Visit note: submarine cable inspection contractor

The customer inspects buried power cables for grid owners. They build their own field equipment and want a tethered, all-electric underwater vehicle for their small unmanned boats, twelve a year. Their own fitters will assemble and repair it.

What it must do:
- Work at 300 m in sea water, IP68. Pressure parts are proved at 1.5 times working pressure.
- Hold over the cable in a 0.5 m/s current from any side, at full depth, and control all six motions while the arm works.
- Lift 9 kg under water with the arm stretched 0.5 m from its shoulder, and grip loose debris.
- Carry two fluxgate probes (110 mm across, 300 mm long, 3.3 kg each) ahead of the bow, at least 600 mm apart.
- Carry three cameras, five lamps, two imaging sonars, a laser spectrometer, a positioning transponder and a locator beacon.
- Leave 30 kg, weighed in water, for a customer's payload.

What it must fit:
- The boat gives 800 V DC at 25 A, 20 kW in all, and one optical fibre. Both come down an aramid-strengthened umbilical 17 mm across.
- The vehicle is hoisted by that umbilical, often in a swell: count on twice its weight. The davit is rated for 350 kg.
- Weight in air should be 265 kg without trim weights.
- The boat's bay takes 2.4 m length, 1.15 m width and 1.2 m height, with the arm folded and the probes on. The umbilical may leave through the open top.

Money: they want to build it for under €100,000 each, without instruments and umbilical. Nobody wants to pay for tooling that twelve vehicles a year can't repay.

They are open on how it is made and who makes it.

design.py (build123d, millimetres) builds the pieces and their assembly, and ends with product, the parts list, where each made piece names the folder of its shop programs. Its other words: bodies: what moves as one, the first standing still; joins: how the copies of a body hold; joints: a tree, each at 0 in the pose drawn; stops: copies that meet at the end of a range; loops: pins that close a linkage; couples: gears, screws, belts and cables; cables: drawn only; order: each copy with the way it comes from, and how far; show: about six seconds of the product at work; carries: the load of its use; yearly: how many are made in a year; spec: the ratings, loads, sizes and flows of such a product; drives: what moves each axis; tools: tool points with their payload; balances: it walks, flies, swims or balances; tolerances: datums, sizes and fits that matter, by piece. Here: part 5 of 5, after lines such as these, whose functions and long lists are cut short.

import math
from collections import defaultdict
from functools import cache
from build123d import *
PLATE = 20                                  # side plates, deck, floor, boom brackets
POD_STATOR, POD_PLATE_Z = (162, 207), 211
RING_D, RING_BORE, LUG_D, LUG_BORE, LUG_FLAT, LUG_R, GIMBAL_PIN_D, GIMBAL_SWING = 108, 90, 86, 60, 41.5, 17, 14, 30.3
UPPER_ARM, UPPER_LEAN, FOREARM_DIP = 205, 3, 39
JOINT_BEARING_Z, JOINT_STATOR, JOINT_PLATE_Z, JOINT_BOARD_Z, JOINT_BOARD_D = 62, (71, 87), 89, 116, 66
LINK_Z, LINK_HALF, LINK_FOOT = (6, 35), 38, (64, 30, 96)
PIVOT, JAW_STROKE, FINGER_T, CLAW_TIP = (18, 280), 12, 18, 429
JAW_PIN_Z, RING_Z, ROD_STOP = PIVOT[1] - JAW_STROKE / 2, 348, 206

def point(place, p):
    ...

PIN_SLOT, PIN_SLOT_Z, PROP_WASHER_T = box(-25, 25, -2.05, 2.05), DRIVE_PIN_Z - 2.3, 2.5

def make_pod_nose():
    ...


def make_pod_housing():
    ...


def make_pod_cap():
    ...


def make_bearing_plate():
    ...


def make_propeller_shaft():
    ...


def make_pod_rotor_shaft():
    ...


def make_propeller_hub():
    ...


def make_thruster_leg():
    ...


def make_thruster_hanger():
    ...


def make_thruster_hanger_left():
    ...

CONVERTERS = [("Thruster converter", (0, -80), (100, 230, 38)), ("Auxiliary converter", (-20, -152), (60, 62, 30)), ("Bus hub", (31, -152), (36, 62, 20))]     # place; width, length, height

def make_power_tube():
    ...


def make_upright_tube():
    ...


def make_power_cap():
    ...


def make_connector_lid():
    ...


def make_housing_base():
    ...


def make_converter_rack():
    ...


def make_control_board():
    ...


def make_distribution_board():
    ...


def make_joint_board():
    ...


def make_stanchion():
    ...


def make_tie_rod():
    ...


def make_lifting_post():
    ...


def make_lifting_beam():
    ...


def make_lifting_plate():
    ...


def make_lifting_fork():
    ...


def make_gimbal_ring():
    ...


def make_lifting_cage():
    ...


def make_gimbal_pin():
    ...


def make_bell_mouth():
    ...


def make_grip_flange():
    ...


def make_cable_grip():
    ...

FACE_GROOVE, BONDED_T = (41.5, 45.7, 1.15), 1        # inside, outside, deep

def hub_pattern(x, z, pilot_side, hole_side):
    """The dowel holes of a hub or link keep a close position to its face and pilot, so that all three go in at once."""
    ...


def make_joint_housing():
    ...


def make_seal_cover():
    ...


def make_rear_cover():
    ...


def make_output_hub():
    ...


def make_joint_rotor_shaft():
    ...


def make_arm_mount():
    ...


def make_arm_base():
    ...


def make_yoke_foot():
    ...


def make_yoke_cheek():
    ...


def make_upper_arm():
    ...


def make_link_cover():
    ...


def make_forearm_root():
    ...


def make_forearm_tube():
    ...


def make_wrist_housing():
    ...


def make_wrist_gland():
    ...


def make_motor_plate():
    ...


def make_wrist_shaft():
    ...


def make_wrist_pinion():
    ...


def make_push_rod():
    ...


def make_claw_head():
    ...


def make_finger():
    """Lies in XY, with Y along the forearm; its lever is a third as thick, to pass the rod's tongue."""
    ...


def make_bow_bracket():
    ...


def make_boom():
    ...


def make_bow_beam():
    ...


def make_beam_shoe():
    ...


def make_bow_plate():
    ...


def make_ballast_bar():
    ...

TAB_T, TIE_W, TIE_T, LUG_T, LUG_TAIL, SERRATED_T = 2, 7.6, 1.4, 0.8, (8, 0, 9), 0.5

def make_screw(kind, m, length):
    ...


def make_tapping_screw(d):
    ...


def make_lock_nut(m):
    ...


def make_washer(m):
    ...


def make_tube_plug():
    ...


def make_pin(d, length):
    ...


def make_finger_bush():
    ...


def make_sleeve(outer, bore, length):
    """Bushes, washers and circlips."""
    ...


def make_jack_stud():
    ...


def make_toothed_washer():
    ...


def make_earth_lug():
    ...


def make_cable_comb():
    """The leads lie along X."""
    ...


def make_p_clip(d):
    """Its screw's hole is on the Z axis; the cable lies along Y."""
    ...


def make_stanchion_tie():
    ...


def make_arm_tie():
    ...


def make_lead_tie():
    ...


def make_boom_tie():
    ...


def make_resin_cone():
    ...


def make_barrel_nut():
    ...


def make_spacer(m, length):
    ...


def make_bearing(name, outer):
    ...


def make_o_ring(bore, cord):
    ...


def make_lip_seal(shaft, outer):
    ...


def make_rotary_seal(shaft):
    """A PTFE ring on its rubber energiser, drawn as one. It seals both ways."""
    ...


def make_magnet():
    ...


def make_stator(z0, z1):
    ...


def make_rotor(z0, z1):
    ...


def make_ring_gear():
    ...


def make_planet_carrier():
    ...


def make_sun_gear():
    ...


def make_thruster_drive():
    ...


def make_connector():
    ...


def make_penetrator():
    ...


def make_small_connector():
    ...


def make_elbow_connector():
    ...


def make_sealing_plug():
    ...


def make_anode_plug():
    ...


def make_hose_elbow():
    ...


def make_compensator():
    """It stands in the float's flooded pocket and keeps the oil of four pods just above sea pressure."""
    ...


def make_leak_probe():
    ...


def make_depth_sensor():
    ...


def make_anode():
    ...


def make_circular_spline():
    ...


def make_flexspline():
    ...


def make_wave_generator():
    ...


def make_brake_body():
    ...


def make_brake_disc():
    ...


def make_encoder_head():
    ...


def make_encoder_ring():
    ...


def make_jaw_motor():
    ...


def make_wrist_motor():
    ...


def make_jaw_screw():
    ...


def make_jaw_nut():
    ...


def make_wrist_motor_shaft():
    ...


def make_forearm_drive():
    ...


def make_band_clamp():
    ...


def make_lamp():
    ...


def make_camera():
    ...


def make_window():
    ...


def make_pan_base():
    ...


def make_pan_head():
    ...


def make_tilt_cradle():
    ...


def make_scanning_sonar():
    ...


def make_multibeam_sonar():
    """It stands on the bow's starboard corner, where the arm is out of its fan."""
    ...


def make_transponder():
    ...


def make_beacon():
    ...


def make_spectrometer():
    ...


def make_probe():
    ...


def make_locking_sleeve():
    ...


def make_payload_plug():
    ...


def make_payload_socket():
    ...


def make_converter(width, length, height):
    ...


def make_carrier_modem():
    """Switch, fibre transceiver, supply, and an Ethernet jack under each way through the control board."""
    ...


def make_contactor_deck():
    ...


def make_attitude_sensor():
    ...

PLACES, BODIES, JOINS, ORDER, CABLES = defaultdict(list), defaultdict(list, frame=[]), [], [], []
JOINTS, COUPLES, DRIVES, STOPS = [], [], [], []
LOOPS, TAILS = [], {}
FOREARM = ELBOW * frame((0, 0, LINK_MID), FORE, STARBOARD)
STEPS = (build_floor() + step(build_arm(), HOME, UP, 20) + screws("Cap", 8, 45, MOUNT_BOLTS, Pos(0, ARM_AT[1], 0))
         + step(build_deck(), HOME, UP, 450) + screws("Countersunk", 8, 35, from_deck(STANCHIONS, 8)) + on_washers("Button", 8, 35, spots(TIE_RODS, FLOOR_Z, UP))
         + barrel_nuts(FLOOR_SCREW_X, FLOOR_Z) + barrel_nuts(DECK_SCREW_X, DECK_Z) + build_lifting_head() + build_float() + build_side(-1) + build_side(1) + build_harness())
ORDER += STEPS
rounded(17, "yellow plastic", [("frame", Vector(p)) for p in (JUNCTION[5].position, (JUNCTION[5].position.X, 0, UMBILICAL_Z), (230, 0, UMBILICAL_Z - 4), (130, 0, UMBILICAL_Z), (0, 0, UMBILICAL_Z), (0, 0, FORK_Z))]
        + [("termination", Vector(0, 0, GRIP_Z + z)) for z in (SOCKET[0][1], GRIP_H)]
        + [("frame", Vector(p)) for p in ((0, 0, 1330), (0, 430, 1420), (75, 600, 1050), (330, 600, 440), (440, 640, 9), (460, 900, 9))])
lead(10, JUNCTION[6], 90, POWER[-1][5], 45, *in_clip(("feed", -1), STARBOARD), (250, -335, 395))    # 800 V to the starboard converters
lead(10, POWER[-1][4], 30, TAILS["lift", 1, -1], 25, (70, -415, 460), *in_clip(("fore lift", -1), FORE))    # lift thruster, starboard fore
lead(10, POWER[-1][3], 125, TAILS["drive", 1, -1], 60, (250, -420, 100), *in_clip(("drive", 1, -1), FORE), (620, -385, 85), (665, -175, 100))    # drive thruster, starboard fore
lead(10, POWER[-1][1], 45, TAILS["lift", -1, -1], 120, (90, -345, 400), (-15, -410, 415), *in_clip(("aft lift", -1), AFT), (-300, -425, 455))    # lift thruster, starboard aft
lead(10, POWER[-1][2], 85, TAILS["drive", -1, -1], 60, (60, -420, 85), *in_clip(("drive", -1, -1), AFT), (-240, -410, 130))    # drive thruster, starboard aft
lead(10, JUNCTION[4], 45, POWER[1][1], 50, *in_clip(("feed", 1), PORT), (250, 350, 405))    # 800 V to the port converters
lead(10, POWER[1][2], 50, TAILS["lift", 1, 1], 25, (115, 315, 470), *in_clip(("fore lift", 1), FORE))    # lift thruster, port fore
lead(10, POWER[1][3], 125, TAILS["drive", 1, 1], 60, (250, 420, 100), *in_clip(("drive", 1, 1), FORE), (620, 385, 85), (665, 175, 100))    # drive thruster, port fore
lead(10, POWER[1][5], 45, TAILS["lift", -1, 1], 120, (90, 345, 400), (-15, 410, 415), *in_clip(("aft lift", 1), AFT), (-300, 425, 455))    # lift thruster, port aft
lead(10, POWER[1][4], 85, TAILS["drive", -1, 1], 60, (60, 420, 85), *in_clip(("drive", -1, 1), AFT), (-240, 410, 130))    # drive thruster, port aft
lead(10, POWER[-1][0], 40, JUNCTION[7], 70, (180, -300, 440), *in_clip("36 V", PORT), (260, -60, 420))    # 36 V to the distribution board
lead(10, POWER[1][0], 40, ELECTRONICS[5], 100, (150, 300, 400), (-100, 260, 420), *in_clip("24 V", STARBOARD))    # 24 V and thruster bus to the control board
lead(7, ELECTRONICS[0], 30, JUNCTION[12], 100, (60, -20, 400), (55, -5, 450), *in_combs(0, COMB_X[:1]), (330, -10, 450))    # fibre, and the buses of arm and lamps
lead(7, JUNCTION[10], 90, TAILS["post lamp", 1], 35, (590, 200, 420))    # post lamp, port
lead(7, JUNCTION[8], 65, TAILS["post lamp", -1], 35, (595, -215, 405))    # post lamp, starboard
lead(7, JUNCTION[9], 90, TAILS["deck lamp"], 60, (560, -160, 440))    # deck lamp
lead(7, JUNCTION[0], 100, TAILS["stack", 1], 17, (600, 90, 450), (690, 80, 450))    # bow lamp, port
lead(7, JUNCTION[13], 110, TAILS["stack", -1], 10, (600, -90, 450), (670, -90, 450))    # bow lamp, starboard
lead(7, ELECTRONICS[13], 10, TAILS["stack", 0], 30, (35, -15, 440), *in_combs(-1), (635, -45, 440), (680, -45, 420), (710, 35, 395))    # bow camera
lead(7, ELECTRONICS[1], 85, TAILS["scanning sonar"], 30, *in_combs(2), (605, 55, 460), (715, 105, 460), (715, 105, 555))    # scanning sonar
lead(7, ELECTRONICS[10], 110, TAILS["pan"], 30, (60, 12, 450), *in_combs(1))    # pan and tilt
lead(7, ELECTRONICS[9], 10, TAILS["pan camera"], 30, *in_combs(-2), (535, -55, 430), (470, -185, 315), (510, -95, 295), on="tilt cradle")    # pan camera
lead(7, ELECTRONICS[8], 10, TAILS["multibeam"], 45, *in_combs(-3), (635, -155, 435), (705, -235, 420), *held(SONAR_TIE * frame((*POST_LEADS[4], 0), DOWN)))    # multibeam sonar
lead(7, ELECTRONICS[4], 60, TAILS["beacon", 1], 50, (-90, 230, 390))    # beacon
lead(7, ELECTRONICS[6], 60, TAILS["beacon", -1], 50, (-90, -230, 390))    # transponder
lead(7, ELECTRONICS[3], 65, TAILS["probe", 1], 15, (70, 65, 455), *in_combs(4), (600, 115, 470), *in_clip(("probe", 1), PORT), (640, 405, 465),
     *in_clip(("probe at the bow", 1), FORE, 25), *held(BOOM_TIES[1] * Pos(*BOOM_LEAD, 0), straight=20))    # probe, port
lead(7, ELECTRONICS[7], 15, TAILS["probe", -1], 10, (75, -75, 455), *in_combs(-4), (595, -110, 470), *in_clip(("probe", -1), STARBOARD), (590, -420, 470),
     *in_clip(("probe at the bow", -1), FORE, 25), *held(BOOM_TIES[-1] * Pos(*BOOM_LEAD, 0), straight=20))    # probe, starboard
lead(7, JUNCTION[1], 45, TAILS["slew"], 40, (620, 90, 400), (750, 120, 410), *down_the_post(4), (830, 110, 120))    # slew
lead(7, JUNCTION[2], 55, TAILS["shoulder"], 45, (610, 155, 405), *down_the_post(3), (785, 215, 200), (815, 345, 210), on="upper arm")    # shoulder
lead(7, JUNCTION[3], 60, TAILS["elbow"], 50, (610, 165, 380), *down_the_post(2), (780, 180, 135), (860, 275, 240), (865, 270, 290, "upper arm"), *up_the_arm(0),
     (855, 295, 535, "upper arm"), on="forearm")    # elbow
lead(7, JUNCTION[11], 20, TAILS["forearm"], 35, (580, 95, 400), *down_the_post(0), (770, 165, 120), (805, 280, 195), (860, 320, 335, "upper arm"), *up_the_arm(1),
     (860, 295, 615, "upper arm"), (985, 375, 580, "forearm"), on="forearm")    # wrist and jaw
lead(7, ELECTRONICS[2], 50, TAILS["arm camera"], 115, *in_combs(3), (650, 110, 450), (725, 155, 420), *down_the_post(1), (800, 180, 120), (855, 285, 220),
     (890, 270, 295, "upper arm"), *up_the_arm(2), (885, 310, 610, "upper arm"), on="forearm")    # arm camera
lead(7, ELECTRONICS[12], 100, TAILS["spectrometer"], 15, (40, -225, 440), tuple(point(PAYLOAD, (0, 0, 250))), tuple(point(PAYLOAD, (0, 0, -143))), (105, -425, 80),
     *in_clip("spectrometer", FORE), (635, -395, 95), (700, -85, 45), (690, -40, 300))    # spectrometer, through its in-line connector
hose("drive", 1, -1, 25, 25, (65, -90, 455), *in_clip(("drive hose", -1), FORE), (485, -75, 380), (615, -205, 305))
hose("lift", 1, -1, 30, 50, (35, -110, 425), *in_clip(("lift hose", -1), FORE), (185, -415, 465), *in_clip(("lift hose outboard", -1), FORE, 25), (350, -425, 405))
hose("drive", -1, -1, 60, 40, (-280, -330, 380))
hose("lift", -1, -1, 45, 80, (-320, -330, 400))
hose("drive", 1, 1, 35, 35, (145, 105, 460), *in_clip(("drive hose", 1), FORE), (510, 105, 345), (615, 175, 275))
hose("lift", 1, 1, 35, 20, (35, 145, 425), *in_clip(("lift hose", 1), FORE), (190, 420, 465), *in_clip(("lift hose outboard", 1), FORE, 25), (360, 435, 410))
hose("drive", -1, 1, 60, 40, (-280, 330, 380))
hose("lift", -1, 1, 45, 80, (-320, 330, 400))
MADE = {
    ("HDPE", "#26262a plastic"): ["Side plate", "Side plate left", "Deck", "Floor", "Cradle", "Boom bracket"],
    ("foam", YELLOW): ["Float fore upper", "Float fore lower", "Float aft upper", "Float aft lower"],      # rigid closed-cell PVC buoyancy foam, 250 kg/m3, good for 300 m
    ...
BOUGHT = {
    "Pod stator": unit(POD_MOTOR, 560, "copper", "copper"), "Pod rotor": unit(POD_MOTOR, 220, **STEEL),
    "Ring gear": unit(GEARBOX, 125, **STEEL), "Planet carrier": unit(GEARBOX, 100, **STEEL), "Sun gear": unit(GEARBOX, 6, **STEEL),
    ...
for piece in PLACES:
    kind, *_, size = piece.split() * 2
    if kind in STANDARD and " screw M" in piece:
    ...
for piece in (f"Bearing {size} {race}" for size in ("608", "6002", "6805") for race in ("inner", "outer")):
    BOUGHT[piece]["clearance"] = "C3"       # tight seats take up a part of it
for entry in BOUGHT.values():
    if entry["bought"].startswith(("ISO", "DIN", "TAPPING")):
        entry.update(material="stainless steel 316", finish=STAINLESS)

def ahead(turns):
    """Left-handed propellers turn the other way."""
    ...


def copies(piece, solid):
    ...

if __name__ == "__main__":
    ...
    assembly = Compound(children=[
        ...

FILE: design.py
        *copies("Pod nose", make_pod_nose()),  # Pod nose
        *copies("Pod housing", make_pod_housing()),  # Pod housing
        *copies("Pod cap", make_pod_cap()),  # Pod cap
        *copies("Power tube", make_power_tube()),  # Power tube
        *copies("Upright tube", make_upright_tube()),  # Upright tube
        *copies("Power cap", make_power_cap()),  # Power cap
        *copies("Connector lid", make_connector_lid()),  # Connector lid
        *copies("Housing base", make_housing_base()),  # Housing base
        *copies("Joint housing", make_joint_housing()),  # Joint housing
        *copies("Seal cover", make_seal_cover()),  # Seal cover
        *copies("Rear cover", make_rear_cover()),  # Rear cover
        *copies("Arm mount", make_arm_mount()),  # Arm mount
        *copies("Yoke foot", make_yoke_foot()),  # Yoke foot
        *copies("Yoke cheek", make_yoke_cheek()),  # Yoke cheek
        *copies("Upper arm", make_upper_arm()),  # Upper arm
        *copies("Forearm root", make_forearm_root()),  # Forearm root
        *copies("Forearm tube", make_forearm_tube()),  # Forearm tube
        *copies("Wrist housing", make_wrist_housing()),  # Wrist housing
        *copies("Wrist gland", make_wrist_gland()),  # Wrist gland
        *copies("Arm base", make_arm_base()),  # Arm base
        *copies("Bow bracket", make_bow_bracket()),  # Bow bracket
        *copies("Bow beam", make_bow_beam()),  # Bow beam
        *copies("Beam shoe", make_beam_shoe()),  # Beam shoe
        *copies("Boom", make_boom()),  # Boom
        *copies("Bearing plate", make_bearing_plate()),  # Bearing plate
        *copies("Motor plate", make_motor_plate()),  # Motor plate
        *copies("Bow plate", make_bow_plate()),  # Bow plate
        *copies("Converter rack", make_converter_rack()),  # Converter rack
        *copies("Thruster hanger", make_thruster_hanger()),  # Thruster hanger
        *copies("Thruster hanger left", make_thruster_hanger_left()),  # Thruster hanger left
        *copies("Thruster leg", make_thruster_leg()),  # Thruster leg
        *copies("Link cover", make_link_cover()),  # Link cover
        *copies("Propeller shaft", make_propeller_shaft()),  # Propeller shaft
        *copies("Propeller hub", make_propeller_hub()),  # Propeller hub
        *copies("Pod rotor shaft", make_pod_rotor_shaft()),  # Pod rotor shaft
        *copies("Joint rotor shaft", make_joint_rotor_shaft()),  # Joint rotor shaft
        *copies("Output hub", make_output_hub()),  # Output hub
        *copies("Push rod", make_push_rod()),  # Push rod
        *copies("Claw head", make_claw_head()),  # Claw head
        *copies("Finger", make_finger()),  # Finger
        *copies("Stanchion", make_stanchion()),  # Stanchion
        *copies("Tie rod", make_tie_rod()),  # Tie rod
        *copies("Lifting post", make_lifting_post()),  # Lifting post
        *copies("Lifting beam", make_lifting_beam()),  # Lifting beam
        *copies("Lifting plate", make_lifting_plate()),  # Lifting plate
        *copies("Lifting fork", make_lifting_fork()),  # Lifting fork
        *copies("Gimbal ring", make_gimbal_ring()),  # Gimbal ring
        *copies("Gimbal pin", make_gimbal_pin()),  # Gimbal pin
        *copies("Lifting cage", make_lifting_cage()),  # Lifting cage
        *copies("Grip flange", make_grip_flange()),  # Grip flange
        *copies("Cable grip", make_cable_grip()),  # Cable grip
        *copies("Bell mouth", make_bell_mouth()),  # Bell mouth
        *copies("Wrist shaft", make_wrist_shaft()),  # Wrist shaft
        *copies("Ballast bar", make_ballast_bar()),  # Ballast bar
        *copies("Wrist pinion", make_wrist_pinion()),  # Wrist pinion
        *copies("Control board", make_control_board()),  # Control board
        *copies("Distribution board", make_distribution_board()),  # Distribution board
        *copies("Joint board", make_joint_board()),  # Joint board
        *copies("Anode", make_anode()),  # Anode
        *copies("Anode plug", make_anode_plug()),  # Anode plug
        *copies("Arm tie", make_arm_tie()),  # Arm tie
        *copies("Attitude sensor", make_attitude_sensor()),  # Attitude sensor
        *copies("Auxiliary converter", make_converter(*CONVERTERS[1][2])),  # Auxiliary converter
        *copies("Band clamp", make_band_clamp()),  # Band clamp
        *copies("Barrel nut", make_barrel_nut()),  # Barrel nut
        *copies("Beacon", make_beacon()),  # Beacon
        *copies("Bearing 6002 inner", make_bearing("6002", False)),  # Bearing 6002 inner
        *copies("Bearing 6002 outer", make_bearing("6002", True)),  # Bearing 6002 outer
        *copies("Bearing 608 inner", make_bearing("608", False)),  # Bearing 608 inner
        *copies("Bearing 608 outer", make_bearing("608", True)),  # Bearing 608 outer
        *copies("Bearing 6805 inner", make_bearing("6805", False)),  # Bearing 6805 inner
        *copies("Bearing 6805 outer", make_bearing("6805", True)),  # Bearing 6805 outer
        *copies("Bearing 7005 inner", make_bearing("7005", False)),  # Bearing 7005 inner
        *copies("Bearing 7005 outer", make_bearing("7005", True)),  # Bearing 7005 outer
        *copies("Bonded seal", make_sleeve(10, 6.1, BONDED_T)),  # Bonded seal
        *copies("Boom tie", make_boom_tie()),  # Boom tie
        *copies("Brake body", make_brake_body()),  # Brake body
        *copies("Brake disc", make_brake_disc()),  # Brake disc
        *copies("Bus hub", make_converter(*CONVERTERS[2][2])),  # Bus hub
        *copies("Cable comb", make_cable_comb()),  # Cable comb
        *copies("Camera", make_camera()),  # Camera
        *copies("Camera window", make_window()),  # Camera window
        *copies("Carrier modem", make_carrier_modem()),  # Carrier modem
        *copies("Circlip", make_sleeve(18, 13.4, 1)),  # Circlip
        *copies("Circular spline", make_circular_spline()),  # Circular spline
        *copies("Compensator", make_compensator()),  # Compensator
        *copies("Connector", make_connector()),  # Connector
        *copies("Contact washer", make_sleeve(9, 5.3, SERRATED_T)),  # Contact washer
        *copies("Contactor deck", make_contactor_deck()),  # Contactor deck
        *copies("Depth sensor", make_depth_sensor()),  # Depth sensor
        *copies("Earth lug", make_earth_lug()),  # Earth lug
        *copies("Elbow connector", make_elbow_connector()),  # Elbow connector
        *copies("Encoder head", make_encoder_head()),  # Encoder head
        *copies("Encoder magnet", make_magnet()),  # Encoder magnet
        *copies("Encoder ring", make_encoder_ring()),  # Encoder ring
        *copies("Feed connector", make_connector()),  # Feed connector
        *copies("Fibre connector", make_connector()),  # Fibre connector
        *copies("Finger bush", make_finger_bush()),  # Finger bush
        *copies("Flexspline", make_flexspline()),  # Flexspline
        *copies("Floor sleeve", make_spacer(8, PLATE)),  # Floor sleeve
        *copies("Forearm drive", make_forearm_drive()),  # Forearm drive
        *copies("Gimbal bush", make_sleeve(GIMBAL_PIN_D + 2.06, GIMBAL_PIN_D + 0.1, 10)),  # Gimbal bush
        *copies("Hose elbow", make_hose_elbow()),  # Hose elbow
        *copies("Jack stud", make_jack_stud()),  # Jack stud
        *copies("Jaw motor", make_jaw_motor()),  # Jaw motor
        *copies("Jaw nut", make_jaw_nut()),  # Jaw nut
        *copies("Jaw screw", make_jaw_screw()),  # Jaw screw
        *copies("Joint rotor", make_rotor(*JOINT_STATOR)),  # Joint rotor
        *copies("Joint stator", make_stator(*JOINT_STATOR)),  # Joint stator
        *copies("Lamp", make_lamp()),  # Lamp
        *copies("Lamp window", make_window()),  # Lamp window
        *copies("Lead tie", make_lead_tie()),  # Lead tie
        *copies("Leak probe", make_leak_probe()),  # Leak probe
        *copies("Lip seal 15x28", make_lip_seal(15, 28)),  # Lip seal 15x28
        *copies("Load connector", make_connector()),  # Load connector
        *copies("Lock nut M10", make_lock_nut(10)),  # Lock nut M10
        *copies("Lock nut M5", make_lock_nut(5)),  # Lock nut M5
        *copies("Lock nut M6", make_lock_nut(6)),  # Lock nut M6
        *copies("Lock nut M8", make_lock_nut(8)),  # Lock nut M8
        *copies("Locking sleeve", make_locking_sleeve()),  # Locking sleeve
        *copies("Multibeam sonar", make_multibeam_sonar()),  # Multibeam sonar
        *copies("O-ring 150x2.5", make_o_ring(150, 2.5)),  # O-ring 150x2.5
        *copies("O-ring 22.5x1.5", make_o_ring(22.5, 1.5)),  # O-ring 22.5x1.5
        *copies("O-ring 41.5x1.5", make_o_ring(41.5, 1.5)),  # O-ring 41.5x1.5
        *copies("O-ring 47.5x1.5", make_o_ring(47.5, 1.5)),  # O-ring 47.5x1.5
        *copies("O-ring 52.5x2", make_o_ring(52.5, 2)),  # O-ring 52.5x2
        *copies("O-ring 56.5x2", make_o_ring(56.5, 2)),  # O-ring 56.5x2
        *copies("O-ring 59.5x2", make_o_ring(59.5, 2)),  # O-ring 59.5x2
        *copies("O-ring 69.5x2", make_o_ring(69.5, 2)),  # O-ring 69.5x2
        *copies("O-ring 73.5x1.5", make_o_ring(73.5, 1.5)),  # O-ring 73.5x1.5
        *copies("O-ring 81.5x2", make_o_ring(81.5, 2)),  # O-ring 81.5x2
        *copies("O-ring 9.5x1.5", make_o_ring(9.5, 1.5)),  # O-ring 9.5x1.5
        *copies("P-clip 10", make_p_clip(10)),  # P-clip 10
        *copies("P-clip 6", make_p_clip(6)),  # P-clip 6
        *copies("P-clip 7", make_p_clip(7)),  # P-clip 7
        *copies("Pan base", make_pan_base()),  # Pan base
        *copies("Pan head", make_pan_head()),  # Pan head
        *copies("Payload plug", make_payload_plug()),  # Payload plug
        *copies("Payload socket", make_payload_socket()),  # Payload socket
        *copies("Penetrator", make_penetrator()),  # Penetrator
        *copies("Pin 4x24", make_pin(4, 24)),  # Pin 4x24
        *copies("Pin 6x16", make_pin(6, 16)),  # Pin 6x16
        *copies("Pin 6x18", make_pin(6, 18)),  # Pin 6x18
        *copies("Pin 6x36", make_pin(6, 36)),  # Pin 6x36
        *copies("Pin 6x40", make_pin(6, 40)),  # Pin 6x40
        *copies("Pinion bush 10", make_sleeve(12.04, 10.02, 8)),  # Pinion bush 10
        *copies("Pinion bush 8", make_sleeve(10.04, 8.02, 8)),  # Pinion bush 8
        *copies("Planet carrier", make_planet_carrier()),  # Planet carrier
        *copies("Pod rotor", make_rotor(*POD_STATOR)),  # Pod rotor
        *copies("Pod stator", make_stator(*POD_STATOR)),  # Pod stator
        *copies("Probe", make_probe()),  # Probe
        *copies("Propeller washer", make_sleeve(30, 10.5, PROP_WASHER_T)),  # Propeller washer
        *copies("Resin cone", make_resin_cone()),  # Resin cone
        *copies("Ring gear", make_ring_gear()),  # Ring gear
        *copies("Rotary seal 30", make_rotary_seal(30)),  # Rotary seal 30
        *copies("Rotary seal 50", make_rotary_seal(50)),  # Rotary seal 50
        *copies("Scanning sonar", make_scanning_sonar()),  # Scanning sonar
        *copies("Sealing plug", make_sealing_plug()),  # Sealing plug
        *copies("Small connector", make_small_connector()),  # Small connector
        *copies("Spacer M3x6", make_spacer(3, 6)),  # Spacer M3x6
        *copies("Spacer M4x40", make_spacer(4, 40)),  # Spacer M4x40
        *copies("Spacer M4x60", make_spacer(4, 60)),  # Spacer M4x60
        *copies("Spectrometer", make_spectrometer()),  # Spectrometer
        *copies("Stanchion tie", make_stanchion_tie()),  # Stanchion tie
        *copies("Sun gear", make_sun_gear()),  # Sun gear
        *copies("Supply connector 24 V", make_connector()),  # Supply connector 24 V
        *copies("Supply connector 36 V", make_connector()),  # Supply connector 36 V
        *copies("Tapping screw 2.9", make_tapping_screw(2.9)),  # Tapping screw 2.9
        *copies("Tapping screw 4.2", make_tapping_screw(4.2)),  # Tapping screw 4.2
        *copies("Thruster connector", make_connector()),  # Thruster connector
        *copies("Thruster converter", make_converter(*CONVERTERS[0][2])),  # Thruster converter
        *copies("Thruster drive", make_thruster_drive()),  # Thruster drive
        *copies("Tilt cradle", make_tilt_cradle()),  # Tilt cradle
        *copies("Toothed washer", make_toothed_washer()),  # Toothed washer
        *copies("Transponder", make_transponder()),  # Transponder
        *copies("Tube plug", make_tube_plug()),  # Tube plug
        *copies("Washer M5", make_washer(5)),  # Washer M5
        *copies("Washer M6", make_washer(6)),  # Washer M6
        *copies("Washer M8", make_washer(8)),  # Washer M8
        *copies("Wave generator", make_wave_generator()),  # Wave generator
        *copies("Wrist motor", make_wrist_motor()),  # Wrist motor
        *copies("Wrist motor shaft", make_wrist_motor_shaft()),  # Wrist motor shaft
        *copies("Button screw M3x12", make_screw("Button", 3, 12)),  # Button screw M3x12
        *copies("Button screw M3x8", make_screw("Button", 3, 8)),  # Button screw M3x8
        *copies("Button screw M6x25", make_screw("Button", 6, 25)),  # Button screw M6x25
        *copies("Button screw M6x30", make_screw("Button", 6, 30)),  # Button screw M6x30
        *copies("Button screw M6x45", make_screw("Button", 6, 45)),  # Button screw M6x45
        *copies("Button screw M6x50", make_screw("Button", 6, 50)),  # Button screw M6x50
        *copies("Button screw M6x55", make_screw("Button", 6, 55)),  # Button screw M6x55
        *copies("Button screw M6x60", make_screw("Button", 6, 60)),  # Button screw M6x60
        *copies("Button screw M8x35", make_screw("Button", 8, 35)),  # Button screw M8x35
        *copies("Button screw M8x40", make_screw("Button", 8, 40)),  # Button screw M8x40
        *copies("Button screw M8x55", make_screw("Button", 8, 55)),  # Button screw M8x55
        *copies("Cap screw M10x30", make_screw("Cap", 10, 30)),  # Cap screw M10x30
        *copies("Cap screw M10x40", make_screw("Cap", 10, 40)),  # Cap screw M10x40
        *copies("Cap screw M2.5x12", make_screw("Cap", 2.5, 12)),  # Cap screw M2.5x12
        *copies("Cap screw M3x20", make_screw("Cap", 3, 20)),  # Cap screw M3x20
        *copies("Cap screw M3x25", make_screw("Cap", 3, 25)),  # Cap screw M3x25
        *copies("Cap screw M3x8", make_screw("Cap", 3, 8)),  # Cap screw M3x8
        *copies("Cap screw M4x12", make_screw("Cap", 4, 12)),  # Cap screw M4x12
        *copies("Cap screw M4x25", make_screw("Cap", 4, 25)),  # Cap screw M4x25
        *copies("Cap screw M4x30", make_screw("Cap", 4, 30)),  # Cap screw M4x30
        *copies("Cap screw M4x75", make_screw("Cap", 4, 75)),  # Cap screw M4x75
        *copies("Cap screw M4x8", make_screw("Cap", 4, 8)),  # Cap screw M4x8
        *copies("Cap screw M4x90", make_screw("Cap", 4, 90)),  # Cap screw M4x90
        *copies("Cap screw M5x16", make_screw("Cap", 5, 16)),  # Cap screw M5x16
        *copies("Cap screw M5x35", make_screw("Cap", 5, 35)),  # Cap screw M5x35
        *copies("Cap screw M5x40", make_screw("Cap", 5, 40)),  # Cap screw M5x40
        *copies("Cap screw M5x80", make_screw("Cap", 5, 80)),  # Cap screw M5x80
        *copies("Cap screw M5x90", make_screw("Cap", 5, 90)),  # Cap screw M5x90
        *copies("Cap screw M6x12", make_screw("Cap", 6, 12)),  # Cap screw M6x12
        *copies("Cap screw M6x16", make_screw("Cap", 6, 16)),  # Cap screw M6x16
        *copies("Cap screw M6x20", make_screw("Cap", 6, 20)),  # Cap screw M6x20
        *copies("Cap screw M6x30", make_screw("Cap", 6, 30)),  # Cap screw M6x30
        *copies("Cap screw M6x45", make_screw("Cap", 6, 45)),  # Cap screw M6x45
        *copies("Cap screw M6x50", make_screw("Cap", 6, 50)),  # Cap screw M6x50
        *copies("Cap screw M6x60", make_screw("Cap", 6, 60)),  # Cap screw M6x60
        *copies("Cap screw M8x180", make_screw("Cap", 8, 180)),  # Cap screw M8x180
        *copies("Cap screw M8x20", make_screw("Cap", 8, 20)),  # Cap screw M8x20
        *copies("Cap screw M8x25", make_screw("Cap", 8, 25)),  # Cap screw M8x25
        *copies("Cap screw M8x30", make_screw("Cap", 8, 30)),  # Cap screw M8x30
        *copies("Cap screw M8x35", make_screw("Cap", 8, 35)),  # Cap screw M8x35
        *copies("Cap screw M8x45", make_screw("Cap", 8, 45)),  # Cap screw M8x45
        *copies("Cap screw M8x60", make_screw("Cap", 8, 60)),  # Cap screw M8x60
        *copies("Cap screw M8x65", make_screw("Cap", 8, 65)),  # Cap screw M8x65
        *copies("Cap screw M8x80", make_screw("Cap", 8, 80)),  # Cap screw M8x80
        *copies("Countersunk screw M3x16", make_screw("Countersunk", 3, 16)),  # Countersunk screw M3x16
        *copies("Countersunk screw M4x12", make_screw("Countersunk", 4, 12)),  # Countersunk screw M4x12
        *copies("Countersunk screw M6x20", make_screw("Countersunk", 6, 20)),  # Countersunk screw M6x20
        *copies("Countersunk screw M6x25", make_screw("Countersunk", 6, 25)),  # Countersunk screw M6x25
        *copies("Countersunk screw M6x30", make_screw("Countersunk", 6, 30)),  # Countersunk screw M6x30
        *copies("Countersunk screw M6x35", make_screw("Countersunk", 6, 35)),  # Countersunk screw M6x35
        *copies("Countersunk screw M6x40", make_screw("Countersunk", 6, 40)),  # Countersunk screw M6x40
        *copies("Countersunk screw M6x45", make_screw("Countersunk", 6, 45)),  # Countersunk screw M6x45
        *copies("Countersunk screw M8x35", make_screw("Countersunk", 8, 35)),  # Countersunk screw M8x35
        *copies("Countersunk screw M8x40", make_screw("Countersunk", 8, 40)),  # Countersunk screw M8x40
        *copies("Set screw M3x3", make_screw("Set", 3, 3)),  # Set screw M3x3
        *copies("Set screw M4x6", make_screw("Set", 4, 6)),  # Set screw M4x6
        *copies("Set screw M6x6", make_screw("Set", 6, 6)),  # Set screw M6x6
        *copies("Set screw M8x8", make_screw("Set", 8, 8)),  # Set screw M8x8
        *copies("Set screw M8x20", make_screw("Set", 8, 20)),  # Set screw M8x20
    ])

product = {
    "name": "Cable-inspection ROV, 300 m",
    "yearly": 12,
    "pieces": {**{name: {"folder": name.lower().replace(" ", "_"), "material": material, "finish": finish} for (material, finish), names in MADE.items() for name in names}, **BOUGHT},
    "bodies": dict(BODIES),
    "joins": JOINS,
    "joints": JOINTS,
    "loops": LOOPS,
    "couples": COUPLES,
    "stops": STOPS + [{"joint": "jaw", "at": 0, "between": ["Finger-1", "Finger-2"]}, {"joint": "jaw", "at": JAW_STROKE, "between": ["Push rod-1", "Wrist shaft-1"]}],
    "drives": DRIVES,
    "tools": [{"on": "Claw head-1", "at": list(point(FOREARM, (0, 0, RING_Z))), "payload_kg": 9}],
    "balances": True,
    "cables": CABLES,
    "tolerances": {"Output hub": hub_pattern(0, 0, -1, 1), "Yoke foot": hub_pattern(0, 0, 1, 1), "Yoke cheek": hub_pattern(0, 0, -1, -1), "Upper arm": hub_pattern(UPPER_ARM, LINK_Z[1], -1, -1),
                   "together": [["Beam shoe", "Bow beam"]]},        # the dowel holes are reamed through the shoe while it is screwed to the beam
    "order": ORDER,
    "carries": [{"on": ["Floor-1"], "newtons": 300}],
    "show": [{"light": True, "seconds": 0.4},
             {"move": {**ahead(2), "pan": 25, "tilt": 35}, "seconds": 1.4, "steady": True},
             {"move": {"shoulder": 92, "elbow": -105, "jaw": JAW_STROKE}, "seconds": 1.4},
             {"move": {"slew": 30, "wrist": 180, "pan": 0}, "seconds": 1},
             {"move": {"jaw": 0}, "seconds": 0.6},
             {"move": {"slew": -8}, "seconds": 0.7},
             {"move": {**ahead(4), "slew": 0, "shoulder": 0, "elbow": 0, "tilt": 0}, "seconds": 1.4}],
    "spec": {"grams": 265000, "volts": 800, "watts": 20000, "ip": 68},
}
